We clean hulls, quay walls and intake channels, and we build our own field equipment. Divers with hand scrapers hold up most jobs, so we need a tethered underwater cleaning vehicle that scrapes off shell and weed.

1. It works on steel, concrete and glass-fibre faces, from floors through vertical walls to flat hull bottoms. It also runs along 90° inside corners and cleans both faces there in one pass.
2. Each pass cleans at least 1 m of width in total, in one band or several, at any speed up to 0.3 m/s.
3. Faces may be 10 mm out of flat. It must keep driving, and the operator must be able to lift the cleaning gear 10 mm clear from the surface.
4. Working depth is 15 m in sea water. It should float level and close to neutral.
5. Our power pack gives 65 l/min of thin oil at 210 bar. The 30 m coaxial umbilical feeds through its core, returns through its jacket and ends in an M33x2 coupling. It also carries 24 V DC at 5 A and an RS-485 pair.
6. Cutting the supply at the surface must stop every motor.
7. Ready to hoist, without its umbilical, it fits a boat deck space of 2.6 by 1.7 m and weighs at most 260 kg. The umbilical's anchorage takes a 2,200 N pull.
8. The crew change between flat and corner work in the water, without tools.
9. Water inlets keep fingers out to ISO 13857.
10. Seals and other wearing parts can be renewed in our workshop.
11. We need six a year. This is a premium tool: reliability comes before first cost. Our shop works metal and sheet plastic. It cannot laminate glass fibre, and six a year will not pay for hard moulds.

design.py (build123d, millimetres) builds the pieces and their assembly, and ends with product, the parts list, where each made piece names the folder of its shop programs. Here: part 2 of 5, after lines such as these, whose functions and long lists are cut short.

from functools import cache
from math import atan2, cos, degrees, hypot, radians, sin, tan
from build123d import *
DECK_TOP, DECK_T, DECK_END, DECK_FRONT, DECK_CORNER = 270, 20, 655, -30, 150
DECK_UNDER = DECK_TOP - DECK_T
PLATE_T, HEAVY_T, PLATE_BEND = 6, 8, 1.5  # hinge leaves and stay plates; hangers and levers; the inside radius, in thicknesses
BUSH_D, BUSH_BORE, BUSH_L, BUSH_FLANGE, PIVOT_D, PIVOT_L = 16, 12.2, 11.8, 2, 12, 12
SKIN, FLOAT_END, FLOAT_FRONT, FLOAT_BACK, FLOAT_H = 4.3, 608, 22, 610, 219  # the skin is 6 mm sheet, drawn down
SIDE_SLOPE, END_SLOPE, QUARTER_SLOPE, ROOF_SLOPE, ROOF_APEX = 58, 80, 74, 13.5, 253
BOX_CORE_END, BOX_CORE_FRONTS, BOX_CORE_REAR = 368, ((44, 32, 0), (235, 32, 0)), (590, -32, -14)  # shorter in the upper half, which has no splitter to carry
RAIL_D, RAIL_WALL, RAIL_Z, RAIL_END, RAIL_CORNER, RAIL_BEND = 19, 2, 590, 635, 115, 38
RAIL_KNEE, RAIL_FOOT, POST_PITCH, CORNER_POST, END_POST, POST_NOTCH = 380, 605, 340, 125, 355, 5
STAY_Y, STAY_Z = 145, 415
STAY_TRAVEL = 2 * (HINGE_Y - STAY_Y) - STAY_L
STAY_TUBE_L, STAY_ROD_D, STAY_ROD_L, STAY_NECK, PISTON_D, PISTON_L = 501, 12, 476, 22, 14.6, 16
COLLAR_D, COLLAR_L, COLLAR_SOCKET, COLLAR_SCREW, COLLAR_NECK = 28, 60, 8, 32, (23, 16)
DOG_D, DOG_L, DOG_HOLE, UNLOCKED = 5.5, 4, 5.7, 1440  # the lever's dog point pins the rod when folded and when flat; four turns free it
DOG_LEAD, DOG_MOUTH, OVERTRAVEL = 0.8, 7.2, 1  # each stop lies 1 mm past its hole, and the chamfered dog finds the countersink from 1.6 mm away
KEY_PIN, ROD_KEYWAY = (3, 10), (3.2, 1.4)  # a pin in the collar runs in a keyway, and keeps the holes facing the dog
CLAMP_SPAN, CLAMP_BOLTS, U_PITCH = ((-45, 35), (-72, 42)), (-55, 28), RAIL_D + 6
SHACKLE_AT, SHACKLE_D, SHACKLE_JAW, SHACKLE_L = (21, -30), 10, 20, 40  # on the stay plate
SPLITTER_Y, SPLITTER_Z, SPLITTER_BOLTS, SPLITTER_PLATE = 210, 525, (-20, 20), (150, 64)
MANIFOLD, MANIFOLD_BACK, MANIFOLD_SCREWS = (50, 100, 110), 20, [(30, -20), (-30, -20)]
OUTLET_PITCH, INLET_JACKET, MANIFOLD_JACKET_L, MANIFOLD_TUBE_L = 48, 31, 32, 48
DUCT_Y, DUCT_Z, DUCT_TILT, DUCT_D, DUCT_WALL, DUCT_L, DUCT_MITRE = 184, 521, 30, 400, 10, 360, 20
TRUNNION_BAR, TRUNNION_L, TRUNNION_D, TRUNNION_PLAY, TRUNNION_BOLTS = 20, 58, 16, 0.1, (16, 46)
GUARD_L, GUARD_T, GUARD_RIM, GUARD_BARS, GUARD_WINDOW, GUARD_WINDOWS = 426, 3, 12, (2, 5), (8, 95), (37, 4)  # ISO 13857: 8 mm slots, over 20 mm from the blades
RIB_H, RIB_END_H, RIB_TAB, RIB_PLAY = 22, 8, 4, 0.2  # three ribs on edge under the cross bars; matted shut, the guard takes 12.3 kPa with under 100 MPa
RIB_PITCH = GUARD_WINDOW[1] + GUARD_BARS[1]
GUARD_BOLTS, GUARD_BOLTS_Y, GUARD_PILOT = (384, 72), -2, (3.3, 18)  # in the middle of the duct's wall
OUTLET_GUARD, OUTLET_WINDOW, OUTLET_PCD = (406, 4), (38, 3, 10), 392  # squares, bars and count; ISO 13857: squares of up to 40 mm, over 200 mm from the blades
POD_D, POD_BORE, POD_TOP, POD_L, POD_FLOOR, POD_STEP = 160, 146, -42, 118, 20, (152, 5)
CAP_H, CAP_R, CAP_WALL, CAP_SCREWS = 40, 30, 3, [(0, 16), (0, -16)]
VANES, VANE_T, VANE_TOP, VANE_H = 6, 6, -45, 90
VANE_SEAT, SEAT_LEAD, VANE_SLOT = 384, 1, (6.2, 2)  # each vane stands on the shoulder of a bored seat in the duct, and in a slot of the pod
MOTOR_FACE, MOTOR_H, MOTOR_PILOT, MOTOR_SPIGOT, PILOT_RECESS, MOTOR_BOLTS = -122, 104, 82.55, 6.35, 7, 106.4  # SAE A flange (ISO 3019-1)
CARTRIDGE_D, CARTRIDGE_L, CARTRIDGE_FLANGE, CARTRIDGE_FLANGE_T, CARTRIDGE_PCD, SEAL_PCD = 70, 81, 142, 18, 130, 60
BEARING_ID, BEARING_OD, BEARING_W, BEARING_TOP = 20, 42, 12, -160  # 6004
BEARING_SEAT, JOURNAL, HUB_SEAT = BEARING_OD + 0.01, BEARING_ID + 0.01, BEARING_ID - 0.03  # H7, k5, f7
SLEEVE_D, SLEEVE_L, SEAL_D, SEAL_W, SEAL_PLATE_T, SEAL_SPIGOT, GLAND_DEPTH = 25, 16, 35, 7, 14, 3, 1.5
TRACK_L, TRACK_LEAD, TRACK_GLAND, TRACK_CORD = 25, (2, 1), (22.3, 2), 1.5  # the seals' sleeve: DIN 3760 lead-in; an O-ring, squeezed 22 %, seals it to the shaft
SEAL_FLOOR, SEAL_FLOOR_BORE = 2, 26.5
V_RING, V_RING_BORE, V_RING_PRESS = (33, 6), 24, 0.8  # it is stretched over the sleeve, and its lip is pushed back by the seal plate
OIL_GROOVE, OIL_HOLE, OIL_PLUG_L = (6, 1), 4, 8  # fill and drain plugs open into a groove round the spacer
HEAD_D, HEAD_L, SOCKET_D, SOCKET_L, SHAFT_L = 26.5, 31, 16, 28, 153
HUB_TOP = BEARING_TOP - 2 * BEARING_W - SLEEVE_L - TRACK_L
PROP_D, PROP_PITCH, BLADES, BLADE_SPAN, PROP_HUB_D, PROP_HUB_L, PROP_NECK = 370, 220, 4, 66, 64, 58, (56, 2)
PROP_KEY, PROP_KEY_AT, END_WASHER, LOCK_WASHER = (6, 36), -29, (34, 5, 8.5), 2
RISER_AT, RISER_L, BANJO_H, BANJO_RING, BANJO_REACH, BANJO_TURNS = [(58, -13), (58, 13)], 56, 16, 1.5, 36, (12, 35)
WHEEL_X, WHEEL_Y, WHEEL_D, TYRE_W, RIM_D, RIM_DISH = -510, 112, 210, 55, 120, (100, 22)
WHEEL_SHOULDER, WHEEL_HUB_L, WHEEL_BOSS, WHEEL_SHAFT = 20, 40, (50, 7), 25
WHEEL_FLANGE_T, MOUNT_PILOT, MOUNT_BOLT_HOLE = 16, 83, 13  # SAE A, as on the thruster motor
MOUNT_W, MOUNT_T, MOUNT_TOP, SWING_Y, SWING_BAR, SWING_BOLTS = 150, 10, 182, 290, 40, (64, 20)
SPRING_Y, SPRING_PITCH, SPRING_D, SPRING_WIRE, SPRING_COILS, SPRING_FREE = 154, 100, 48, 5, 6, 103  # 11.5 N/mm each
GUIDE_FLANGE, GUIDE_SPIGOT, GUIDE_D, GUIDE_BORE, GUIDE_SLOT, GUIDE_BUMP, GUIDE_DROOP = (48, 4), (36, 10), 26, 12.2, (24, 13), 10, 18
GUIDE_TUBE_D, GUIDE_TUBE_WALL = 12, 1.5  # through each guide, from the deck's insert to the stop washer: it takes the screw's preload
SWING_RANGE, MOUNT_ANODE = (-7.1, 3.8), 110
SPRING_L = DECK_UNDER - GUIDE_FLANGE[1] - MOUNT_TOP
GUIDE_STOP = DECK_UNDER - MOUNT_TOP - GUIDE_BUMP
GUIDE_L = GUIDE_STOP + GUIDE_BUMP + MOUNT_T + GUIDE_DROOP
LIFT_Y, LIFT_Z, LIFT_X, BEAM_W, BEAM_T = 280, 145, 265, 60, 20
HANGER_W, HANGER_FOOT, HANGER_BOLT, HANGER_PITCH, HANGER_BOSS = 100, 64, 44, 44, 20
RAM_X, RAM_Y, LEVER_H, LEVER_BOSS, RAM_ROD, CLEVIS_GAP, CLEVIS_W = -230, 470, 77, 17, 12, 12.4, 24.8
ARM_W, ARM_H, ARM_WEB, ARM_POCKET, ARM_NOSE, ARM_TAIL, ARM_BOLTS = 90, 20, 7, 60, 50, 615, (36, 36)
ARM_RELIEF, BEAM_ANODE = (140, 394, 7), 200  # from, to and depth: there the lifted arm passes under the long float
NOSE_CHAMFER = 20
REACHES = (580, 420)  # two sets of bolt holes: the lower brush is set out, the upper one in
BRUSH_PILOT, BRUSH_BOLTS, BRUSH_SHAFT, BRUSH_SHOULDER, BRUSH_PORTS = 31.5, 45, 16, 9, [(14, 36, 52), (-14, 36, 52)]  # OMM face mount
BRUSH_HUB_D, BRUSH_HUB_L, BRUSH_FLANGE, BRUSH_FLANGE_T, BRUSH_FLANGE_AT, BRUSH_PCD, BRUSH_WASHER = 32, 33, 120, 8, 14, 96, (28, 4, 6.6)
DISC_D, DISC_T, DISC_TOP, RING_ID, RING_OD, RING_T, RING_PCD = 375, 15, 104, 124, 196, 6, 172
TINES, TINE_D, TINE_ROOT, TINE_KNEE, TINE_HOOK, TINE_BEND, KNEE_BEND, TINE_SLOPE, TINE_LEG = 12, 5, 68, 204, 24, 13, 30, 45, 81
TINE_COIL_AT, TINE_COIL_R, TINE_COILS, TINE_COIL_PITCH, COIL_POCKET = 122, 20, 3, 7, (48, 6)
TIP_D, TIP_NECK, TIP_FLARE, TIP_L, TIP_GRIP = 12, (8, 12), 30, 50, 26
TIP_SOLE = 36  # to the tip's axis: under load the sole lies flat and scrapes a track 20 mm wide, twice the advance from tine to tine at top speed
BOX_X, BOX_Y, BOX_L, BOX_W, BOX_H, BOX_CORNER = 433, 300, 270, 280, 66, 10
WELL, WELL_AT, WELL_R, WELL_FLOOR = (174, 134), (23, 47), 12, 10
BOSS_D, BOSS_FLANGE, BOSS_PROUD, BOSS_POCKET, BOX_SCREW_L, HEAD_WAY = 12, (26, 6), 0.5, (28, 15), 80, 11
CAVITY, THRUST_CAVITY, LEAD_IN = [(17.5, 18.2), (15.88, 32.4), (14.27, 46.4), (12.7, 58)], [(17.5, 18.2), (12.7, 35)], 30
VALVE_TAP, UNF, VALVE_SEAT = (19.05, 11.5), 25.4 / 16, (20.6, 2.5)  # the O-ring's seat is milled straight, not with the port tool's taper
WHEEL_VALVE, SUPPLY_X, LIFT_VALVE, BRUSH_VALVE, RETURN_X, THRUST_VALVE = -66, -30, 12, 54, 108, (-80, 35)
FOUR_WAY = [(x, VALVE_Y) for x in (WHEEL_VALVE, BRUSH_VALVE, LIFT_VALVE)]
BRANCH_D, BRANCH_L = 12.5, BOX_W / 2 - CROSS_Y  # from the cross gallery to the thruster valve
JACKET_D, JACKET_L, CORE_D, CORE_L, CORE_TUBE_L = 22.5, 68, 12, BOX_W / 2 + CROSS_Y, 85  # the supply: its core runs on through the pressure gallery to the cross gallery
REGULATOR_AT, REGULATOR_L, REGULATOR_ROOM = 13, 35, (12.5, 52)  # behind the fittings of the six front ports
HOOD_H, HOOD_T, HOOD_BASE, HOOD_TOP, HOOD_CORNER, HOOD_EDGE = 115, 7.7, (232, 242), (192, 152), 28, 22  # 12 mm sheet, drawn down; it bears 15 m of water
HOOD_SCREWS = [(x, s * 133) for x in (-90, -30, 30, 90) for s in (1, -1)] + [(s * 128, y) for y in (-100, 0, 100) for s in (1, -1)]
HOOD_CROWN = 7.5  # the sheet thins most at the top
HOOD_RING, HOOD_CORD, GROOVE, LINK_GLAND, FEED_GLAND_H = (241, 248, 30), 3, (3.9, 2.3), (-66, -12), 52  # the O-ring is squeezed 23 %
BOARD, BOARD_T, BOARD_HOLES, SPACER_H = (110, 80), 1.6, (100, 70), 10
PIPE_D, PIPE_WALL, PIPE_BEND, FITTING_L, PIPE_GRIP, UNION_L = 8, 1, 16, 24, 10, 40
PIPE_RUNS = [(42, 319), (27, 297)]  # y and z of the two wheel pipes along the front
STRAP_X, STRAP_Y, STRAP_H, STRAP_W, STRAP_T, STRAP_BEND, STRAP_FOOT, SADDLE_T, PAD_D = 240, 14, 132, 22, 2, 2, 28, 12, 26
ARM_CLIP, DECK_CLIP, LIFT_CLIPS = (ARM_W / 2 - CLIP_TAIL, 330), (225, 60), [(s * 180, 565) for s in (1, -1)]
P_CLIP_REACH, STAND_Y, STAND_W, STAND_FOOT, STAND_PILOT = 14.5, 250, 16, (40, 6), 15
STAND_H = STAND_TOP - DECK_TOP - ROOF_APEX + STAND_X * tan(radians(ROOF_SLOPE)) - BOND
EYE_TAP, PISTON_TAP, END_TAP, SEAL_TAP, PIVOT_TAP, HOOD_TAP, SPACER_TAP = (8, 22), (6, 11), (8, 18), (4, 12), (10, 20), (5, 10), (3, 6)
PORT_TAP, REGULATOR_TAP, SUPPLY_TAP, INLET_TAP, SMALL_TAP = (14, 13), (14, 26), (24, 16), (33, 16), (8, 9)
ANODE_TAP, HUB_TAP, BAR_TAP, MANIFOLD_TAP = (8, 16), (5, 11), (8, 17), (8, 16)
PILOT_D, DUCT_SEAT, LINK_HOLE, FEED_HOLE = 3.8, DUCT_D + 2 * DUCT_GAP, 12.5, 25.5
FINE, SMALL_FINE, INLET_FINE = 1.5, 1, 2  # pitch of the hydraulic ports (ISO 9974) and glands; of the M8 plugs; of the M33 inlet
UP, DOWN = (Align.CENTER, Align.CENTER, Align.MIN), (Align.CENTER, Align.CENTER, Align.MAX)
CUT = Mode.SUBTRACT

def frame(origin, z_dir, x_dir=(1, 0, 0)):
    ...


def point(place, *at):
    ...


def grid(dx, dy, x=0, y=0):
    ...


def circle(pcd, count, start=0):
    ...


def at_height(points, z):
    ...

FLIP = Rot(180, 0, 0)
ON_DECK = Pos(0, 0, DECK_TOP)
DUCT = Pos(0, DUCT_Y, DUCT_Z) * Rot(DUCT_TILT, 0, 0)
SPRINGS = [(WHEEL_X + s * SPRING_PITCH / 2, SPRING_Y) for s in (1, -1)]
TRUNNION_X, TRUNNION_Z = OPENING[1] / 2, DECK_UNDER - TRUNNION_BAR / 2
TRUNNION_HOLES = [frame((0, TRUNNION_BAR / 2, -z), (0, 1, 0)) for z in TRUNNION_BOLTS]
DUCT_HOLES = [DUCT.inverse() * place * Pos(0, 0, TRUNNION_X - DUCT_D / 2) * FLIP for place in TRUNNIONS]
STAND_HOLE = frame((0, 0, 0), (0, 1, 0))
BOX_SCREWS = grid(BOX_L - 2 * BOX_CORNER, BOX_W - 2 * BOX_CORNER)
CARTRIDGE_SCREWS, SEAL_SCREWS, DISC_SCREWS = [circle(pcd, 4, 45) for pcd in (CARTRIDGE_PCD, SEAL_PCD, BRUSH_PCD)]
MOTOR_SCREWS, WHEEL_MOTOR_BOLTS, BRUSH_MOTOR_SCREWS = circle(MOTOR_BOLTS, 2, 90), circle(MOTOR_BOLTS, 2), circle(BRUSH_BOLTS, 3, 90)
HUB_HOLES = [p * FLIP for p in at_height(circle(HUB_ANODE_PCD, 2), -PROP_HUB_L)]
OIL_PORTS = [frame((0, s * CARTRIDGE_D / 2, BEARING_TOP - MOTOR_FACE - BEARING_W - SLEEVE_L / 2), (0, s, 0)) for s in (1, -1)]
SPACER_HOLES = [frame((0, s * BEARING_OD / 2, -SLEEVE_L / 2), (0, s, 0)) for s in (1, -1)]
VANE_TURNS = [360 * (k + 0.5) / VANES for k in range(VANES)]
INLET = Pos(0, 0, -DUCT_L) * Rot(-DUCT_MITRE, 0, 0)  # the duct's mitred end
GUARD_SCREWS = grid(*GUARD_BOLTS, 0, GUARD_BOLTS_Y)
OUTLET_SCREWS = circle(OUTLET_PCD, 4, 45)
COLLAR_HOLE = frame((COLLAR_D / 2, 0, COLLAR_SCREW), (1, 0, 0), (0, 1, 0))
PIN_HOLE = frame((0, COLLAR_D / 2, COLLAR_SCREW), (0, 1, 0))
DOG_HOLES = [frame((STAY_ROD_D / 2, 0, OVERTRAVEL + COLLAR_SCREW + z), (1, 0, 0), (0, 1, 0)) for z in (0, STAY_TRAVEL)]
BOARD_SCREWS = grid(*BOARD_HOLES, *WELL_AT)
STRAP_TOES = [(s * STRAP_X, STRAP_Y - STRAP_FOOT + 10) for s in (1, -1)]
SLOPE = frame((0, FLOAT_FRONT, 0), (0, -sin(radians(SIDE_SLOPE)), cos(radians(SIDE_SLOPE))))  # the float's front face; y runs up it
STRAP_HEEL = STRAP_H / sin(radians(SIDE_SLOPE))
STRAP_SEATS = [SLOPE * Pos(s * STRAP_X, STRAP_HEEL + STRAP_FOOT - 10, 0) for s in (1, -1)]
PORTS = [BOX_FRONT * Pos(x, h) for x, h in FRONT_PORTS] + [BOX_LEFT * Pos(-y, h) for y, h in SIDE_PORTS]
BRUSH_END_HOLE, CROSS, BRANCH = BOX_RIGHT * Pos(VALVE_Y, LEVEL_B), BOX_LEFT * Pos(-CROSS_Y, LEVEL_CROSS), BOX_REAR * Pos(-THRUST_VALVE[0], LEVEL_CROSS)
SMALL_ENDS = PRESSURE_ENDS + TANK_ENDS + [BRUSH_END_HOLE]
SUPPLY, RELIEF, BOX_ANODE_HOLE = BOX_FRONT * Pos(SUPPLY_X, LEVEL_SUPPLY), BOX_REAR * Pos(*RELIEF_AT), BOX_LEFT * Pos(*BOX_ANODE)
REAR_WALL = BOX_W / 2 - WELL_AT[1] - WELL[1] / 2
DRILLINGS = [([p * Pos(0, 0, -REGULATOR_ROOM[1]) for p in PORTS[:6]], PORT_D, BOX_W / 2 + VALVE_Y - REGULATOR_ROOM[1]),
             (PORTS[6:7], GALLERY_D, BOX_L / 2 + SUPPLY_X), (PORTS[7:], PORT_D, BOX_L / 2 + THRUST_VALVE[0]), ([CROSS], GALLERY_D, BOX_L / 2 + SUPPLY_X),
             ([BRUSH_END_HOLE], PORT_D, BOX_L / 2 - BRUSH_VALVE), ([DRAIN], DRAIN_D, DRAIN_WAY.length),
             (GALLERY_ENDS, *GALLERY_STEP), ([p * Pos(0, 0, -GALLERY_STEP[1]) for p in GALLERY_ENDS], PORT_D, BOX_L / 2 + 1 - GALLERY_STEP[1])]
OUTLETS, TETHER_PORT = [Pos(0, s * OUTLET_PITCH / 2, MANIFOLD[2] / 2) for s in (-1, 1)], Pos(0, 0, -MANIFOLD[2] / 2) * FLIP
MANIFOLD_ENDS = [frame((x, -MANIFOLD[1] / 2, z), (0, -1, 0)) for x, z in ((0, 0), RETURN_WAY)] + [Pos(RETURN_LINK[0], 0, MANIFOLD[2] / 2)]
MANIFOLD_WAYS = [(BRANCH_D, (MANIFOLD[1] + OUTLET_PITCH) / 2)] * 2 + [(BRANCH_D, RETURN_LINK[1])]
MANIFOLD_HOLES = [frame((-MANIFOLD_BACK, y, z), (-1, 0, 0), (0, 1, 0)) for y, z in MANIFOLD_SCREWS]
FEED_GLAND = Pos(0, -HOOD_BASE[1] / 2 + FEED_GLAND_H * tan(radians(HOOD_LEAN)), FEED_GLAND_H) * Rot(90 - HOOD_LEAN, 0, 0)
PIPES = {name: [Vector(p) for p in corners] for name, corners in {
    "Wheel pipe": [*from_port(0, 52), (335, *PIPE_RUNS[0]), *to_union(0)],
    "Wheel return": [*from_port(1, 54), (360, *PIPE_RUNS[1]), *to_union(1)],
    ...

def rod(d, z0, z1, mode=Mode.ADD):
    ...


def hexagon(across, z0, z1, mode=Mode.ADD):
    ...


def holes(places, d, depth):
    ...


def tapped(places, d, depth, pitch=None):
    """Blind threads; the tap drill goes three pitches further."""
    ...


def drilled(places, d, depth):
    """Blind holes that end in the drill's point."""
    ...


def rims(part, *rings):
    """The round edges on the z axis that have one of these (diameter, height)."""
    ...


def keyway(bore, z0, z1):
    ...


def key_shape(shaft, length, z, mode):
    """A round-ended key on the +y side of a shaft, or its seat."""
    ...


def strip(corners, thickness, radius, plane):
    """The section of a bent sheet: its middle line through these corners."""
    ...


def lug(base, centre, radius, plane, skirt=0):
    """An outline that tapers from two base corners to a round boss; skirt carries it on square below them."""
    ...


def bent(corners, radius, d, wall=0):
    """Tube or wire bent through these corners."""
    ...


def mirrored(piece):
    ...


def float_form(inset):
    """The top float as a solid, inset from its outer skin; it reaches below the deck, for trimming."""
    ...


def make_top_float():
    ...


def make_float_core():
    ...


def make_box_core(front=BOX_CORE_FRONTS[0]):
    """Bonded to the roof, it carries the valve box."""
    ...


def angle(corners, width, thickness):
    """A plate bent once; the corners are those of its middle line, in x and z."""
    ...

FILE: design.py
@cache
def make_stay_plate():
    (x0, x1), (y0, y1) = CLAMP_SPAN
    with BuildPart() as plate:
        with BuildSketch(Plane.XY.offset(-PLATE_T / 2)):
            with Locations(((x0 + x1) / 2, (y0 + y1) / 2)):
                RectangleRounded(x1 - x0, y1 - y0, 14)
            Circle(7.5, mode=CUT)
            with Locations(*[(CORNER_POST - STAY_Y + s * U_PITCH / 2, y) for y in CLAMP_BOLTS for s in (1, -1)]):
                Circle(3.3, mode=CUT)
            with Locations(SHACKLE_AT):
                Circle(SHACKLE_D / 2 + 0.25, mode=CUT)
        extrude(amount=PLATE_T)
    return plate.part


@cache
def make_splitter_plate():
    """Its origin is on the corner post."""
    length, high = SPLITTER_PLATE
    with BuildPart() as plate:
        with BuildSketch(Plane.XY.offset(-PLATE_T / 2)):
            with Locations((length / 2 - U_PITCH + 1, 0)):
                RectangleRounded(length, high, 6)
        extrude(amount=PLATE_T)
        holes([Pos(s * U_PITCH / 2, z, PLATE_T / 2) for s in (1, -1) for z in SPLITTER_BOLTS], 6.6, PLATE_T)
        holes([Pos(SPLITTER_Y - CORNER_POST + y, z, PLATE_T / 2) for y, z in MANIFOLD_SCREWS], 9, PLATE_T)
    return plate.part


@cache
def make_splitter():
    """The three cores meet in a drilling at half height; the three jackets are joined beside it."""
    with BuildPart() as block:
        with Locations((MANIFOLD[0] / 2 - MANIFOLD_BACK, 0, 0)):
            Box(*MANIFOLD)
        for places, jacket, thread in ((OUTLETS, JACKET_D, SUPPLY_TAP), ([TETHER_PORT], INLET_JACKET, INLET_TAP)):
            holes(places, *thread)
            drilled(places, jacket, MANIFOLD_JACKET_L)
            drilled(places, CORE_D, MANIFOLD[2] / 2)
        for end, way in zip(MANIFOLD_ENDS, MANIFOLD_WAYS):
            drilled([end], *way)
        holes(MANIFOLD_ENDS, *PORT_TAP)
        tapped(MANIFOLD_HOLES, *MANIFOLD_TAP)
    return block.part


@cache
def make_stay_tube():
    with BuildPart() as tube:
        rod(RAIL_D, 0, STAY_TUBE_L)
        rod(RAIL_D - 2 * RAIL_WALL, 0, STAY_TUBE_L, CUT)
    return tube.part


@cache
def make_stay_collar():
    with BuildPart() as collar:
        rod(COLLAR_D, 0, COLLAR_L - COLLAR_NECK[1])
        rod(COLLAR_NECK[0], 0, COLLAR_L)
        rod(STAY_ROD_D + 0.2, 0, COLLAR_L, CUT)
        rod(RAIL_D + 0.2, COLLAR_L - COLLAR_SOCKET, COLLAR_L, CUT)
        chamfer(rims(collar, (COLLAR_D, 0), (COLLAR_D, COLLAR_L - COLLAR_NECK[1])), 1)
        holes([COLLAR_HOLE], 8, COLLAR_D / 2)
        holes([PIN_HOLE], KEY_PIN[0] - 0.02, COLLAR_D / 2)
    return collar.part


def rod_keyway():
    """The keyway's floor; it runs on past both stops."""
    with BuildSketch(Plane((0, STAY_ROD_D / 2 - ROD_KEYWAY[1], OVERTRAVEL + COLLAR_SCREW + STAY_TRAVEL / 2), x_dir=(0, 0, 1), z_dir=(0, 1, 0))) as floor:
        SlotCenterToCenter(STAY_TRAVEL + 4 * OVERTRAVEL, ROD_KEYWAY[0])
    return floor.sketch


@cache
def make_stay_rod():
    with BuildPart() as bar:
        rod(STAY_ROD_D, 0, STAY_ROD_L)
        tapped([FLIP], *EYE_TAP)
        tapped([Pos(0, 0, STAY_ROD_L)], *PISTON_TAP)
        holes(DOG_HOLES, DOG_HOLE, STAY_ROD_D)
        with Locations(*DOG_HOLES):
            Cone(0, DOG_MOUTH / 2, DOG_MOUTH / 2, align=DOWN, mode=CUT)
        extrude(rod_keyway(), ROD_KEYWAY[1], mode=CUT)
    return bar.part


@cache
def make_stay_piston():
    with BuildPart() as piston:
        rod(PISTON_D, 0, PISTON_L)
        chamfer(rims(piston, (PISTON_D, PISTON_L)), 0.5)
        rod(6.6, 0, PISTON_L, CUT)
    return piston.part


# ---------------------------------------------------------------- thruster

@cache
def make_duct():
    with BuildPart() as duct:
        rod(DUCT_D, 0, -2 * DUCT_L)
        rod(DUCT_D - 2 * DUCT_WALL, 0, -2 * DUCT_L, CUT)
        rod(VANE_SEAT, 0, VANE_TOP - VANE_H, CUT)
        chamfer(rims(duct, (VANE_SEAT, 0)), SEAT_LEAD)
        split(bisect_by=Plane(INLET))
        holes([INLET * Pos(x, y) * FLIP for x, y in GUARD_SCREWS], *GUARD_PILOT)
        holes(at_height(OUTLET_SCREWS, 0), *GUARD_PILOT)
        holes(DUCT_HOLES, TRUNNION_D + TRUNNION_PLAY, 2 * DUCT_WALL)
    return duct.part


@cache
def make_trunnion():
    """Its pin, along z, ends flush with the duct's bore."""
    length = TRUNNION_X - DUCT_D / 2 + DUCT_WALL
    with BuildPart() as trunnion:
        Box(TRUNNION_BAR, TRUNNION_BAR, TRUNNION_L, align=DOWN)
        rod(TRUNNION_D, 0, length)
        chamfer(rims(trunnion, (TRUNNION_D, length)), 1)
        holes(TRUNNION_HOLES, 9, TRUNNION_BAR)
    return trunnion.part


@cache
def make_duct_bead():
    """The sealant between the duct and the float's skin."""
    with BuildPart() as bead:
        with Locations(ON_DECK.inverse() * DUCT):
            rod(DUCT_SEAT, 20, -2 * DUCT_L)
            rod(DUCT_D, 20, -2 * DUCT_L, CUT)
        add(float_form(0), mode=Mode.INTERSECT)
        add(float_form(SKIN), mode=CUT)
    return bead.part


def rib_reach(y):
    """Half the length of the rib at y; it ends just inside the guard's rim."""
    return int(((DUCT_D / 2) ** 2 - max(abs(y) - (GUARD_L - DUCT_D) / 2, 0) ** 2) ** 0.5) - 1


@cache
def make_inlet_guard():
    """Keeps fingers and ropes out of the propeller"""
    with BuildSketch() as windows:
        with GridLocations(*[size + bar for size, bar in zip(GUARD_WINDOW, GUARD_BARS)], *GUARD_WINDOWS):
            Rectangle(*GUARD_WINDOW)
        SlotOverall(GUARD_L - 2 * GUARD_RIM, DUCT_D - 2 * GUARD_RIM, rotation=90, mode=Mode.INTERSECT)
    with BuildPart() as guard:
        with BuildSketch():
            SlotOverall(GUARD_L, DUCT_D, rotation=90)
            add([window for window in windows.faces() if window.area > 3 * GUARD_WINDOW[0] ** 2], mode=CUT)
            with Locations(*[(s * rib_reach(y), y) for y in (-RIB_PITCH, 0, RIB_PITCH) for s in (1, -1)]):
                Rectangle(2 * RIB_TAB + RIB_PLAY, GUARD_T + RIB_PLAY, mode=CUT)
        extrude(amount=-GUARD_T)
        holes(at_height(GUARD_SCREWS, 0), 5, GUARD_T)
    return guard.part


@cache
def make_guard_rib(y=0):
    """Its tabs lie in notches of the guard's rim, over the duct's wall; it is stitch-welded to the cross bar"""
    reach = rib_reach(y)
    side = [(reach - RIB_TAB, 0), (reach - RIB_TAB, GUARD_T), (reach, GUARD_T), (reach, -RIB_END_H), (reach / 2, -RIB_H)]
    with BuildPart() as rib:
        with BuildSketch(Plane.XY.offset(-GUARD_T / 2)) as outline:
            Polygon(*[(-u, v) for u, v in side], *reversed(side), align=None)
            fillet(outline.vertices().filter_by_position(Axis.Y, -RIB_H, -RIB_END_H), 4)
        extrude(amount=GUARD_T)
    return rib.part


def make_side_rib():
    return make_guard_rib(RIB_PITCH)


@cache
def make_outlet_guard():
    """Keeps arms out of the propeller. The risers pass through two of its windows; pushed in, it bears on the pod's cap"""
    side, bar, count = OUTLET_WINDOW
    with BuildSketch() as windows:
        with GridLocations(side + bar, side + bar, count, count):
            Rectangle(side, side)
        Circle(DUCT_D / 2 - DUCT_WALL, mode=Mode.INTERSECT)
    with BuildPart() as guard:
        with BuildSketch():
            Circle(OUTLET_GUARD[0] / 2)
            add([window for window in windows.faces() if window.area > side ** 2 / 10], mode=CUT)
        extrude(amount=OUTLET_GUARD[1])
        holes(at_height(OUTLET_SCREWS, OUTLET_GUARD[1]), 5, OUTLET_GUARD[1])
    return guard.part


VANE_ROOT = POD_D / 2 - VANE_SLOT[1]
VANE_L = VANE_SEAT / 2 - VANE_ROOT - 0.1


def vane_slot(turn):
    """The floor of a slot in the pod, open at the top; its round end stops the vane."""
    bottom = VANE_TOP - POD_TOP - VANE_H + 0.7
    with BuildSketch(Plane(Rot(0, 0, turn) * frame((VANE_ROOT, 0, bottom / 2), (1, 0, 0), (0, 0, 1)))) as floor:
        SlotCenterToCenter(-bottom, VANE_SLOT[0])
    return floor.sketch


@cache
def make_vane():
    with BuildPart() as vane:
        with BuildSketch(Plane.XY.offset(-VANE_T / 2)):
            Rectangle(VANE_L, VANE_H, align=(Align.MIN, Align.MAX))
        extrude(amount=VANE_T)
    return vane.part


@cache
def make_pod():
    with BuildPart() as pod:
        rod(POD_D, 0, -POD_L)
        rod(POD_BORE, 0, POD_FLOOR - POD_L, CUT)
        rod(POD_STEP[0], 0, -POD_STEP[1], CUT)
        rod(CARTRIDGE_D + 0.3, 0, -POD_L, CUT)
        chamfer(rims(pod, (POD_D, -POD_L)), 4)
        chamfer(rims(pod, (CARTRIDGE_D + 0.3, POD_FLOOR - POD_L)), 1)
        holes(at_height(CARTRIDGE_SCREWS, POD_FLOOR - POD_L), 6.6, POD_FLOOR)
        for turn in VANE_TURNS:
            extrude(vane_slot(turn), VANE_SLOT[1], mode=CUT)
    return pod.part


@cache
def make_pod_cap():
    seat = MOTOR_FACE + MOTOR_H - POD_TOP
    with BuildPart() as cap:
        rod(POD_D, 0, CAP_H)
        fillet(rims(cap, (POD_D, CAP_H)), CAP_R)
        with BuildPart(mode=CUT) as room:
            rod(POD_D - 2 * CAP_WALL, 5, CAP_H - CAP_WALL)
            fillet(rims(room, (POD_D - 2 * CAP_WALL, CAP_H - CAP_WALL)), CAP_R - CAP_WALL)
        rod(POD_STEP[0] - 0.6, 0, 1 - POD_STEP[1])
        rod(POD_BORE, 5, -POD_STEP[1], CUT)
        with Locations(*CAP_SCREWS):
            rod(16, seat, CAP_H - 1)
            rod(10.5, seat + 4, CAP_H, CUT)
            rod(5.5, seat, CAP_H, CUT)
        holes(at_height(RISER_AT, CAP_H), 21, CAP_H - seat)
    return cap.part


@cache
def make_cartridge():
    shoulder = BEARING_TOP - MOTOR_FACE
    with BuildPart() as housing:
        rod(CARTRIDGE_FLANGE, 0, -CARTRIDGE_FLANGE_T)
        rod(CARTRIDGE_D, 0, -CARTRIDGE_L)
        rod(SEAL_D, 0, shoulder, CUT)
        rod(BEARING_SEAT, shoulder, -CARTRIDGE_L, CUT)
        rod(MOTOR_PILOT, 0, -PILOT_RECESS, CUT)
        rod(89, 0, -GLAND_DEPTH, CUT)  # O-ring glands
        rod(48, GLAND_DEPTH - CARTRIDGE_L, -CARTRIDGE_L, CUT)
        chamfer(rims(housing, (CARTRIDGE_D, -CARTRIDGE_L), (CARTRIDGE_FLANGE, 0), (BEARING_SEAT, GLAND_DEPTH - CARTRIDGE_L), (MOTOR_PILOT, -GLAND_DEPTH)), 0.5)
        holes(at_height(CARTRIDGE_SCREWS, 0), 6.6, CARTRIDGE_FLANGE_T)
        holes(at_height(MOTOR_SCREWS, 0), 10, CARTRIDGE_FLANGE_T)
        tapped([p * FLIP for p in at_height(SEAL_SCREWS, -CARTRIDGE_L)], *SEAL_TAP)
        holes(OIL_PORTS, 8, (CARTRIDGE_D - SEAL_D) / 2)
    return housing.part


@cache
def make_seal_plate():
    with BuildPart() as plate:
        rod(CARTRIDGE_D, 0, -SEAL_PLATE_T)
        rod(BEARING_OD - 0.1, 0, SEAL_SPIGOT)
        rod(SEAL_FLOOR_BORE, SEAL_SPIGOT, -SEAL_PLATE_T, CUT)
        rod(SEAL_D, SEAL_SPIGOT, SEAL_FLOOR - SEAL_PLATE_T, CUT)
        chamfer(rims(plate, (CARTRIDGE_D, -SEAL_PLATE_T), (SEAL_D, SEAL_SPIGOT), (BEARING_OD - 0.1, SEAL_SPIGOT)), 0.5)
        holes(at_height(SEAL_SCREWS, 0), 4.5, SEAL_PLATE_T)
    return plate.part


PROP_KEY_Z = HUB_TOP + PROP_KEY_AT - BEARING_TOP - HEAD_L
SOCKET_KEYWAY = SOCKET_L - 3


@cache
def make_propeller_shaft():
    with BuildPart() as shaft:
        rod(HEAD_D, 0, -HEAD_L)
        rod(JOURNAL, 0, -HEAD_L - 2 * BEARING_W - SLEEVE_L)
        rod(HUB_SEAT, 0, -SHAFT_L)
        rod(SOCKET_D, 0, -SOCKET_L, CUT)
        chamfer(rims(shaft, (HEAD_D, 0), (HUB_SEAT, -SHAFT_L)), 0.5)
        keyway(SOCKET_D, 0, -SOCKET_KEYWAY)
        key_shape(BEARING_ID, PROP_KEY[1], PROP_KEY_Z, CUT)
        tapped([Pos(0, 0, -SHAFT_L) * FLIP], *END_TAP)
    return shaft.part


@cache
def make_sleeve():
    """Between the inner rings."""
    with BuildPart() as sleeve:
        rod(SLEEVE_D, 0, -SLEEVE_L)
        chamfer(sleeve.edges().filter_by(GeomType.CIRCLE), 0.5)
        rod(BEARING_ID + 0.05, 0, -SLEEVE_L, CUT)
    return sleeve.part


@cache
def make_seal_sleeve(stock=0):
    """The seals' track. The propeller's hub clamps it, so it slides off for renewal. stock is left for grinding."""
    with BuildPart() as sleeve:
        with BuildSketch(Plane.XZ):
            bore, outside, (lead, drop) = (BEARING_ID + 0.05) / 2, SLEEVE_D / 2, TRACK_LEAD
            Polygon((bore, 0), (bore, -TRACK_L), (outside - drop, -TRACK_L), (outside + stock, lead * (1 + stock / drop) - TRACK_L), (outside + stock, 0), align=None)
        revolve(axis=Axis.Z)
        holes([Pos()], *TRACK_GLAND)
    return sleeve.part


@cache
def make_bearing_spacer():
    with BuildPart() as spacer:
        rod(BEARING_OD - 0.15, 0, 0.1 - SLEEVE_L)
        chamfer(spacer.edges().filter_by(GeomType.CIRCLE), 0.5)
        with Locations((0, 0, -SLEEVE_L / 2)):
            Cylinder(BEARING_OD / 2, OIL_GROOVE[0], mode=CUT)
            Cylinder(BEARING_OD / 2 - OIL_GROOVE[1], OIL_GROOVE[0])
        rod(SEAL_D, 0, -SLEEVE_L, CUT)
        holes(SPACER_HOLES, OIL_HOLE, BEARING_OD / 2)
    return spacer.part


def blade_form(top=None, bottom=None):
    """One blade: a screw surface, thick at the root and in mid-chord. top or bottom carries that side out to a level."""
    middle, tip, sections = -(PROP_NECK[1] + PROP_HUB_L) / 2, PROP_D / 2, []
    for step in range(-3, 4):
        turn = step / 3 * (BLADE_SPAN / 2 + 4)
        z, full = middle + PROP_PITCH * turn / 360, 1 - (step / 4.2) ** 2
        edge = [(PROP_HUB_D / 4, 7 * full), (tip + 5, 3.2 * full)]
        upper = [(r, z + half if top is None else top) for r, half in edge]
        lower = [(r, z - half if bottom is None else bottom) for r, half in edge]
        with BuildSketch(Plane.XZ.rotated((0, 0, turn))) as section:
            Polygon(*lower, *reversed(upper), align=None)
        sections.append(section.sketch)
    with BuildPart() as blade:
        loft(sections)
        with BuildSketch(Plane.XY.offset(100)) as plan:
            with BuildLine():
                arc = CenterArc((0, 0), tip, -BLADE_SPAN / 2, BLADE_SPAN)
                Polyline(arc @ 0, (arc @ 0) * 0.14, (arc @ 1) * 0.14, arc @ 1)
            make_face()
            fillet(plan.vertices().group_by(Axis.X)[-1], 35)
        extrude(amount=-300, mode=Mode.INTERSECT)
    return blade.part


def propeller_hub():
    Cone(PROP_HUB_D / 2, PROP_NECK[0] / 2, PROP_NECK[1], align=DOWN)
    rod(PROP_HUB_D, -PROP_NECK[1], -PROP_HUB_L)


@cache
def make_propeller():
    with BuildPart() as propeller:
        propeller_hub()
        with PolarLocations(0, BLADES, 45):
            add(blade_form())
        rod(BEARING_ID, 0, -PROP_HUB_L, CUT)
        keyway(BEARING_ID, 0, -PROP_HUB_L)
        tapped(HUB_HOLES, *HUB_TAP)
    return propeller.part


@cache
def make_end_washer(size=END_WASHER):
    outside, high, bore = size
    with BuildPart() as washer:
        rod(outside, 0, high)
        chamfer(rims(washer, (outside, high)), 1)
        rod(bore, 0, high, CUT)
    return washer.part


def make_brush_washer():
    return make_end_washer(BRUSH_WASHER)


# ---------------------------------------------------------------- drive wheel

MOUNT_DROP, MOUNT_FOOT, BAR_TOP = MOUNT_TOP - WHEEL_D / 2, SWING_Y - WHEEL_Y + SWING_BAR / 2 + 5, MOUNT_TOP - MOUNT_T - LIFT_Z
BAR_HOLES, BAR_ENDS = at_height(grid(*SWING_BOLTS), BAR_TOP), [frame((s * MOUNT_W / 2, 0, 0), (s, 0, 0), (0, 1, 0)) for s in (1, -1)]
MOUNT_FACE = frame((-MOUNT_T, 0, -MOUNT_DROP), (-1, 0, 0), (0, 1, 0))


@cache
def make_wheel_mount():
    """The foot lies over the motor, along +x; the motor's flange bears on x = 0."""
    half = MOUNT_T / 2
    with BuildPart() as mount:
        angle([(MOUNT_FOOT, -half), (-half, -half), (-half, -MOUNT_DROP - MOUNT_W)], MOUNT_W, MOUNT_T)
        with BuildSketch(Plane.YZ):
            with Locations((0, -MOUNT_DROP / 2 + 20)):
                SlotCenterToCenter(MOUNT_DROP + 40, MOUNT_W, rotation=90)
        extrude(amount=MOUNT_FOOT, both=True, mode=Mode.INTERSECT)
        fillet(mount.edges().filter_by(Axis.Z).group_by(Axis.X)[-1], 10)
        with BuildSketch():
            with Locations(*[(y - WHEEL_Y, x - WHEEL_X) for x, y in SPRINGS]):
                SlotOverall(*GUIDE_SLOT)
        extrude(amount=-MOUNT_T, mode=CUT)
        holes(at_height(grid(*SWING_BOLTS[::-1], SWING_Y - WHEEL_Y), 0), 9, MOUNT_T)
        holes([Pos(MOUNT_ANODE, 0, 0)], 8, MOUNT_T)
        holes([MOUNT_FACE], MOUNT_PILOT, MOUNT_T)
        holes([MOUNT_FACE * Pos(x, y) for x, y in WHEEL_MOTOR_BOLTS], MOUNT_BOLT_HOLE, MOUNT_T)
    return mount.part


@cache
def make_swing_bar():
    """Screwed under the mount's foot once the motor is in; its ends take the pins."""
    with BuildPart() as bar:
        with Locations((0, 0, BAR_TOP)):
            Box(MOUNT_W, SWING_BAR, SWING_BAR, align=DOWN)
        tapped(BAR_HOLES, *BAR_TAP)
        tapped(BAR_ENDS, *PIVOT_TAP)
    return bar.part


@cache
def make_spring_guide():
    """Seats and guides a spring, which holds it against the deck; its end stops the mount going up."""
    with BuildPart() as guide:
        for d, length in (GUIDE_FLANGE, GUIDE_SPIGOT, (GUIDE_D, GUIDE_STOP)):
            rod(d, 0, -length)
        chamfer(rims(guide, (GUIDE_SPIGOT[0], -GUIDE_SPIGOT[1])), 2)
        rod(GUIDE_BORE, 0, -GUIDE_STOP, CUT)
    return guide.part


@cache
def make_guide_tube():
    """The washer on its end stops the mount going down."""
    with BuildPart() as tube:
        rod(GUIDE_TUBE_D, 0, -GUIDE_L)
        rod(GUIDE_TUBE_D - 2 * GUIDE_TUBE_WALL, 0, -GUIDE_L, CUT)
    return tube.part


def make_wheel_spring():
    return make_ring(SPRING_D, SPRING_D - 2 * SPRING_WIRE, SPRING_L)


@cache
def make_wheel_hub():
    outer = -WHEEL_BOSS[1] - TYRE_W
    with BuildPart() as hub:
        rod(WHEEL_BOSS[0], 0, -WHEEL_BOSS[1])
        rod(RIM_D, -WHEEL_BOSS[1], outer)
        rod(RIM_DISH[0], outer, outer + RIM_DISH[1], CUT)
        rod(WHEEL_SHAFT, 0, outer, CUT)
        chamfer(rims(hub, (RIM_D, outer), (RIM_DISH[0], outer), (WHEEL_SHAFT, 0), (WHEEL_BOSS[0], 0)), 1)
        keyway(WHEEL_SHAFT, 0, -WHEEL_HUB_L)
    return hub.part


# ---------------------------------------------------------------- brush

HANGER_DROP, BEAM_L = DECK_UNDER - LIFT_Z, 2 * (LIFT_X - BUSH_FLANGE)
BEAM_ENDS = [frame((s * BEAM_L / 2, 0, 0), (s, 0, 0), (0, 1, 0)) for s in (1, -1)]
HANGER_EYE = frame((HEAVY_T, 0, -HANGER_DROP), (1, 0, 0), (0, 1, 0))


@cache
def make_hanger():
    half, root = HEAVY_T / 2, HEAVY_T * (1 + PLATE_BEND) + 20
    with BuildPart() as hanger:
        angle([(HANGER_FOOT, -half), (half, -half), (half, -HANGER_DROP - 2 * HANGER_BOSS)], HANGER_W + 10, HEAVY_T)
        extrude(lug([(-HANGER_W / 2, -root), (HANGER_W / 2, -root)], (0, -HANGER_DROP), HANGER_BOSS, Plane.YZ, root + 5), HANGER_FOOT, both=True, mode=Mode.INTERSECT)
        fillet(hanger.edges().filter_by(Axis.Z).group_by(Axis.X)[-1], 8)
        holes([Pos(HANGER_BOLT, s * HANGER_PITCH / 2, 0) for s in (1, -1)], 9, HEAVY_T)
        holes([HANGER_EYE], BUSH_D, HEAVY_T)
    return hanger.part


@cache
def make_lift_beam():
    with BuildPart() as beam:
        Box(BEAM_L, BEAM_W, BEAM_T)
        holes(at_height(grid(*ARM_BOLTS) + [(BEAM_ANODE, 0)], BEAM_T / 2), 8, BEAM_T)
        tapped(BEAM_ENDS, *PIVOT_TAP)
    return beam.part


@cache
def make_lift_lever():
    with BuildPart() as lever:
        extrude(lug([(4 - BEAM_W / 2, BEAM_T / 2), (BEAM_W / 2 - 4, BEAM_T / 2)], (0, LEVER_H), LEVER_BOSS, Plane.XY), HEAVY_T / 2, both=True)
        holes([Pos(0, LEVER_H, HEAVY_T / 2)], BUSH_D, HEAVY_T)
    return lever.part


ARM_HOLES = [p for reach in REACHES for p in grid(*ARM_BOLTS, 0, reach)]


@cache
def make_brush_arm():
    with BuildPart() as arm:
        with Locations((0, (ARM_TAIL - ARM_NOSE) / 2, 0)):
            Box(ARM_W, ARM_NOSE + ARM_TAIL, ARM_H, align=DOWN)
        chamfer(arm.edges().filter_by(Axis.Z).group_by(Axis.Y)[0], NOSE_CHAMFER)
        with Locations((0, ARM_RELIEF[0], 0)):
            Box(ARM_W, ARM_RELIEF[1] - ARM_RELIEF[0], ARM_RELIEF[2], align=(Align.CENTER, Align.MIN, Align.MAX), mode=CUT)
        rod(ARM_POCKET, -ARM_WEB, -ARM_H, CUT)
        rod(BRUSH_PILOT + 0.1, 0, -ARM_WEB, CUT)
        holes(at_height(BRUSH_MOTOR_SCREWS, 0), 6.6, ARM_WEB)
        holes(at_height(ARM_HOLES, 0), 9, ARM_H)
        holes([Pos(*ARM_CLIP)], 5, ARM_H)
    return arm.part


@cache
def make_brush_hub():
    with BuildPart() as hub:
        rod(BRUSH_HUB_D, 0, -BRUSH_HUB_L)
        rod(BRUSH_FLANGE, -BRUSH_FLANGE_AT, -BRUSH_FLANGE_AT - BRUSH_FLANGE_T)
        rod(BRUSH_SHAFT, 0, -BRUSH_HUB_L, CUT)
        chamfer(rims(hub, (BRUSH_FLANGE, -BRUSH_FLANGE_AT)), 3)
        chamfer(rims(hub, (BRUSH_HUB_D, 0), (BRUSH_HUB_D, -BRUSH_HUB_L)), 1)
        keyway(BRUSH_SHAFT, 0, -BRUSH_HUB_L)
        holes(at_height(DISC_SCREWS, -BRUSH_FLANGE_AT), 8, BRUSH_FLANGE_T)
    return hub.part


RING_HOLES = circle(RING_PCD, TINES, 180 / TINES)  # one between each two tines

COIL_POCKETS = [tuple(Vector(TINE_COIL_AT, TINE_COIL_R).rotate(Axis.Z, 360 * k / TINES))[:2] for k in range(TINES)]
GROOVE_W = TINE_D + 0.4


def tine_groove():
    """The middle line of a groove under the disc, which holds a tine by its hook"""
    with BuildLine() as line:
        FilletPolyline((TINE_ROOT, TINE_HOOK), (TINE_ROOT, 0), (TINE_COIL_AT, 0), radius=TINE_BEND)
    return line.wire()


@cache
def make_brush_disc():
    groove = Face(tine_groove().offset_2d(GROOVE_W / 2))
    with BuildPart() as disc:
        rod(DISC_D, 0, -DISC_T)
        rod(BRUSH_HUB_D + 0.3, 0, -DISC_T, CUT)
        holes(at_height(DISC_SCREWS, 0), 9, DISC_T)
        holes(at_height(RING_HOLES, 0), 6.6, DISC_T)
        holes([p * FLIP for p in at_height(COIL_POCKETS, -DISC_T)], *COIL_POCKET)
        with BuildSketch(Plane.XY.offset(-DISC_T)):
            with PolarLocations(0, TINES):
                add(groove)
        extrude(amount=TINE_D, mode=CUT)
    return disc.part


@cache
def make_tine_ring():
    with BuildPart() as ring:
        rod(RING_OD, 0, -RING_T)
        rod(RING_ID, 0, -RING_T, CUT)
        holes(at_height(RING_HOLES, 0), 6, RING_T)
    return ring.part


TINE_WAY = Vector(cos(radians(TINE_SLOPE)), 0, -sin(radians(TINE_SLOPE)))
TINE_TAIL = [Vector(0, TINE_HOOK, 0), Vector(), Vector(TINE_COIL_AT - TINE_ROOT, 0, 0)]
TINE_DROP = Vector(0, 0, -TINE_COILS * TINE_COIL_PITCH)
TINE_CORNER = Vector(TINE_KNEE - TINE_ROOT, 0, 0) + TINE_DROP
TINE_PATH = [TINE_TAIL[-1] + TINE_DROP, TINE_CORNER, TINE_CORNER + TINE_WAY * TINE_LEG]


@cache
def make_tine():
    with BuildPart() as turn:
        with BuildLine() as path:
            Helix(TINE_COIL_PITCH, TINE_COIL_PITCH, TINE_COIL_R, lefthand=True)
        with BuildSketch(Plane.XZ):
            with Locations((TINE_COIL_R, 0)):
                Circle(TINE_D / 2)
        sweep(path=path.wire(), is_frenet=True)
    with BuildPart() as tine:
        add(bent(TINE_TAIL, TINE_BEND, TINE_D))
        with Locations(*[Pos(TINE_TAIL[-1].X, TINE_COIL_R, -(k + 1) * TINE_COIL_PITCH) * Rot(0, 0, -90) for k in range(TINE_COILS)]):
            add(turn.part)
        add(bent(TINE_PATH, KNEE_BEND, TINE_D))
    return tine.part


@cache
def make_tine_tip(sole=True):
    """Flared, and crimped on by its neck with the sole, on +y, toward the surface."""
    with BuildPart() as tip:
        with BuildSketch(Plane.XZ):
            neck, body = TIP_NECK[0] / 2, TIP_D / 2
            Polygon((0, 0), (0, -TIP_L), (body, -TIP_L), (body, -TIP_FLARE), (neck, -TIP_NECK[1]), (neck, 0), align=None)
        revolve(axis=Axis.Z)
        rod(TINE_D, 0, -TIP_GRIP, CUT)
        if sole:
            split(bisect_by=Plane(Pos(0, -body, -TIP_L) * Rot(90 - TIP_SOLE, 0, 0)))
    return tip.part


# ---------------------------------------------------------------- valve box and pipework

def groove_wall(side):
    """The outer (1) or inner (-1) wall of the groove under the hood's flange, or its middle (0)."""
    length, width, corner = HOOD_RING
    with BuildSketch() as plan:
        RectangleRounded(length + side * GROOVE[0], width + side * GROOVE[0], corner + side * GROOVE[0] / 2)
    return plan.wire()


def lead_length(above, below):
    return (above - below) / 2 / tan(radians(LEAD_IN))


def cavity(places, steps):
    for d, depth in (VALVE_SEAT, VALVE_TAP, *steps):
        holes(places, d, depth)
    for (above, depth), (below, _) in zip(steps, steps[1:]):
        with Locations(*[place * Pos(0, 0, -depth) for place in places]):
            Cone(below / 2, above / 2, lead_length(above, below), align=DOWN, mode=CUT)


@cache
def make_valve_block():
    with BuildPart() as block:
        with BuildSketch():
            RectangleRounded(BOX_L, BOX_W, BOX_CORNER)
        extrude(amount=BOX_H)
        with BuildSketch(Plane.XY.offset(WELL_FLOOR)):
            with Locations(WELL_AT):
                RectangleRounded(*WELL, WELL_R)
        extrude(amount=BOX_H, mode=CUT)
        with BuildSketch(Plane.XY.offset(BOX_H)):
            add(Face(groove_wall(1), [groove_wall(-1)]))
        extrude(amount=-GROOVE[1], mode=CUT)
        cavity(at_height(FOUR_WAY, BOX_H), CAVITY)
        cavity(at_height([THRUST_VALVE], BOX_H), THRUST_CAVITY)
        for places, d, depth, thread in (([BRANCH], BRANCH_D, BRANCH_L, PORT_TAP), ([SUPPLY], JACKET_D, JACKET_L, SUPPLY_TAP), ([SUPPLY], CORE_D, CORE_L, SUPPLY_TAP),
                                         ([RELIEF], BRANCH_D, REAR_WALL, PORT_TAP), (PORTS[:6], *REGULATOR_ROOM, REGULATOR_TAP)):
            holes(places, *thread)
            drilled(places, d, depth)
        for drilling in DRILLINGS:
            drilled(*drilling)
        tapped(PORTS[6:] + [CROSS], *PORT_TAP, FINE)
        tapped(SMALL_ENDS, *SMALL_TAP, SMALL_FINE)
        tapped([BOX_ANODE_HOLE], *ANODE_TAP)
        tapped(at_height(HOOD_SCREWS, BOX_H), *HOOD_TAP)
        tapped(at_height(BOARD_SCREWS, WELL_FLOOR), *SPACER_TAP)
        holes(at_height(BOX_SCREWS, BOX_H), 6.6, BOX_H)
    return block.part


@cache
def hood_form(inset):
    """The hood as a solid on a plate, inset from its outside; z = 0 is the flange's underside."""
    def size(z):
        leans = [(base - top) / 2 / HOOD_H for base, top in zip(HOOD_BASE, HOOD_TOP)]
        return [base - 2 * z * lean - 2 * inset * hypot(1, lean) for base, lean in zip(HOOD_BASE, leans)]

    with BuildPart() as form:
        for z in (-10, HOOD_H - inset * HOOD_CROWN / HOOD_T):
            with BuildSketch(Plane.XY.offset(z)):
                Rectangle(*size(z))
        loft(ruled=True)
        fillet(form.edges().group_by(Axis.Z)[1], HOOD_CORNER - inset)
        fillet(form.faces().sort_by(Axis.Z)[-1].edges(), HOOD_EDGE - inset)
        with Locations((0, 0, HOOD_T - inset)):
            Box(BOX_L + 40, BOX_W + 40, 20, align=DOWN)
        fillet(form.faces().filter_by(Plane.XY).sort_by(Axis.Z)[1].inner_wires()[0].edges(), 2 + inset)
    return form.part


@cache
def make_hood():
    with BuildPart() as hood:
        with BuildSketch():
            RectangleRounded(BOX_L, BOX_W, BOX_CORNER)
        extrude(amount=HOOD_H + 1)
        add(hood_form(0), mode=Mode.INTERSECT)
        add(hood_form(HOOD_T), mode=CUT)
        holes(at_height(HOOD_SCREWS, HOOD_T + 1), 5.5, HOOD_T + 1)
        holes(at_height(BOX_SCREWS, HOOD_T + 1), HEAD_WAY, HOOD_T + 1)
        holes(at_height([LINK_GLAND], HOOD_H), LINK_HOLE, HOOD_T)
    return hood.part


@cache
def make_upper_hood():
    with BuildPart() as hood:
        add(mirrored(make_hood()))
        holes([FEED_GLAND * Pos(0, 0, 1)], FEED_HOLE, HOOD_T + 2)
    return hood.part


@cache
def make_driver_board():
    with BuildPart() as board:
        Box(*BOARD, BOARD_T, align=UP)
        holes(at_height(grid(*BOARD_HOLES), BOARD_T), 3.2, BOARD_T)
    return board.part


@cache
def make_pipe(name):
    """A pipe from its end in the valve box."""
    return bent([p - PIPES[name][0] for p in PIPES[name]], PIPE_BEND, PIPE_D, PIPE_WALL)


@cache
def make_hose_strap():
    half, knee = STRAP_T / 2, point(SLOPE, 0, STRAP_HEEL, STRAP_T / 2)
    tail = point(SLOPE, 0, STRAP_HEEL + STRAP_FOOT, half)
    with BuildPart() as strap:
        extrude(strip([(STRAP_Y - STRAP_FOOT, half), (STRAP_Y, half), (STRAP_Y, knee.Z), (knee.Y, knee.Z), (tail.Y, tail.Z)], STRAP_T, STRAP_BEND, Plane.YZ), STRAP_W / 2, both=True)
        holes([Pos(0, STRAP_TOES[0][1], STRAP_T), Pos(-STRAP_X, 0, 0) * STRAP_SEATS[0] * Pos(0, 0, STRAP_T)], 5.5, STRAP_T)
    return strap.part


@cache
def make_strap_pad():
    """Bonded inside the float, for the strap's screw"""
    with BuildPart() as pad:
        rod(PAD_D, 0, -SADDLE_T)
        rod(PILOT_D, 0, -SADDLE_T, CUT)
    return pad.part


@cache
def make_pipe_saddle():
    """Holds the two wheel pipes off the float, behind the strap."""
    front, top, lean = STRAP_Y + STRAP_T / 2, PIPE_RUNS[0][1] - DECK_TOP + 12, 1 / tan(radians(SIDE_SLOPE))
    with BuildPart() as saddle:
        with BuildSketch(Plane.XY.offset(-SADDLE_T / 2)):
            Polygon((front, 6), (FLOAT_FRONT + 6 * lean, 6), (FLOAT_FRONT + top * lean, top), (PIPE_RUNS[0][0] - 8, top), (front, PIPE_RUNS[1][1] - DECK_TOP + 10), align=None)
            for y, z in PIPE_RUNS:
                with Locations((y - 20, z - DECK_TOP)):
                    SlotCenterToCenter(40, PIPE_D + 0.2, mode=CUT)
        extrude(amount=SADDLE_T)
    return saddle.part


@cache
def make_pipe_stand():
    """Its level top takes the brush pipes' clips, and its foot follows the roof."""
    with BuildPart() as post:
        with BuildSketch(Plane.XY.offset(-SADDLE_T / 2)) as side:
            Rectangle(STAND_W, STAND_H - STAND_FOOT[1] / 2, align=(Align.CENTER, Align.MAX))
            with Locations((0, -STAND_H)):
                Rectangle(*STAND_FOOT, rotation=-ROOF_SLOPE, align=(Align.CENTER, Align.MIN))
            fillet(side.vertices().sort_by_distance((0, -STAND_H))[:2], 3)
        extrude(amount=SADDLE_T)
        drilled([STAND_HOLE], PILOT_D, STAND_PILOT)
    return post.part


def make_wheel_pipe():
    return make_pipe("Wheel pipe")


def make_upper_wheel_pipe():
    return mirrored(make_wheel_pipe())


def make_wheel_return():
    return make_pipe("Wheel return")


def make_upper_wheel_return():
    return mirrored(make_wheel_return())


def make_brush_pipe():
    return make_pipe("Brush pipe")


def make_upper_brush_pipe():
    return mirrored(make_brush_pipe())


def make_brush_return():
    return make_pipe("Brush return")


def make_upper_brush_return():
    return mirrored(make_brush_return())


def make_thruster_return():
    return make_pipe("Thruster return")


def make_upper_thruster_return():
    return mirrored(make_thruster_return())


def make_thruster_pipe():
    return make_pipe("Thruster pipe")


def make_upper_thruster_pipe():
    return mirrored(make_thruster_pipe())


def make_upper_top_float():
    return mirrored(make_top_float())


def make_upper_float_core():
    return mirrored(make_float_core())


def make_upper_box_core():
    return mirrored(make_box_core(BOX_CORE_FRONTS[1]))


def make_upper_propeller():
    return mirrored(make_propeller())


def make_upper_valve_block():
    return mirrored(make_valve_block())


# ---------------------------------------------------------------- bought parts
# Motors, valves and the ram are drawn to their mounting faces and envelopes; their insides are left out

SOCKET_HEADS = {4: (7, 3), 5: (8.5, 4), 6: (10, 5), 8: (13, 6), 10: (16, 8)}  # ISO 4762: head, key
HEXAGONS = {6: (10, 4, 5.2, 7), 8: (13, 5.3, 6.8, 9.2), 10: (16, 6.4, 8.4, 11.5), 12: (18, 7.5, 10.8, 14.4)}  # flats, head, nut, lock nut
WASHER_T, LARGE_WASHER_T, SMALL_WASHER_T, THIN_NUT = 1.6, 2, 1, 4


@cache
def make_cap_screw(d, length):
    head, key = SOCKET_HEADS[d]
    with BuildPart() as screw:
        rod(head, 0, d)
        chamfer(rims(screw, (head, d)), d / 12)
        rod(d, 0, -length)
        hexagon(key, 0.45 * d, d, CUT)
    return screw.part


@cache
def make_hex_bolt(d, length):
    with BuildPart() as bolt:
        hexagon(HEXAGONS[d][0], 0, HEXAGONS[d][1])
        rod(d, 0, -length)
    return bolt.part


@cache
def make_pan_screw(d, length, head, high):
    with BuildPart() as screw:
        rod(head, 0, high)
        fillet(rims(screw, (head, high)), high / 2)
        rod(d, 0, -length)
        with Locations(Pos(0, 0, high), Pos(0, 0, high) * Rot(0, 0, 90)):
            Box(head / 2, d / 5, high, mode=CUT)
    return screw.part


@cache
def make_shoulder_screw(d, length, thread_l):
    """ISO 7379; the origin is the shoulder's seat."""
    with BuildPart() as screw:
        rod(d - 0.03, 0, length)
        rod(d + 6, length, length + d - 3)
        rod(d - 2, 0, -thread_l)
        hexagon(d / 2, length + 2, length + d, CUT)
    return screw.part


@cache
def make_nut(d, flats, high, insert=0):
    with BuildPart() as nut:
        hexagon(flats, 0, high)
        if insert:
            rod(0.92 * flats, high, insert)
        rod(d, 0, max(high, insert), CUT)
    return nut.part


def make_lock_nut(d):
    return make_nut(d, HEXAGONS[d][0], *HEXAGONS[d][2:])


@cache
def make_ring(outside, bore, high):
    with BuildPart() as ring:
        rod(outside, 0, high)
        rod(bore, 0, high, CUT)
    return ring.part


@cache
def make_o_ring(bore, cord=2):
    with BuildPart() as ring:
        Torus((bore + cord) / 2, cord / 2)
    return ring.part


@cache
def make_hood_ring():
    path = groove_wall(0)
    with BuildPart() as ring:
        with BuildSketch(Plane(path @ 0, z_dir=path % 0)):
            Circle(HOOD_CORD / 2)
        sweep(path=path)
    return ring.part


@cache
def make_lip_seal():
    with BuildPart() as seal:
        rod(SEAL_D + 0.2, 0, SEAL_W)  # the rubber jacket is oversize
        rod(SLEEVE_D, 0, SEAL_W, CUT)
        with BuildSketch():  # the open side faces the water or the oil, whose pressure closes the lip
            Circle(SEAL_D / 2 - 1.5)
            Circle(SLEEVE_D / 2 + 1.5, mode=CUT)
        extrude(amount=SEAL_W - 2, mode=CUT)
    return seal.part


@cache
def make_v_ring():
    """It grips the sleeve; its lip runs on the face at z = 0."""
    bore, lip, width = V_RING_BORE / 2, V_RING[0] / 2, V_RING[1]
    with BuildPart() as ring:
        with BuildSketch(Plane.XZ):
            Polygon((bore, -width), (lip - 1.5, -width), (lip, -3), (bore + 2, -2.5), (lip, V_RING_PRESS - 0.8), (lip - 0.7, V_RING_PRESS), (bore, -2.2), align=None)
        revolve(axis=Axis.Z)
    return ring.part
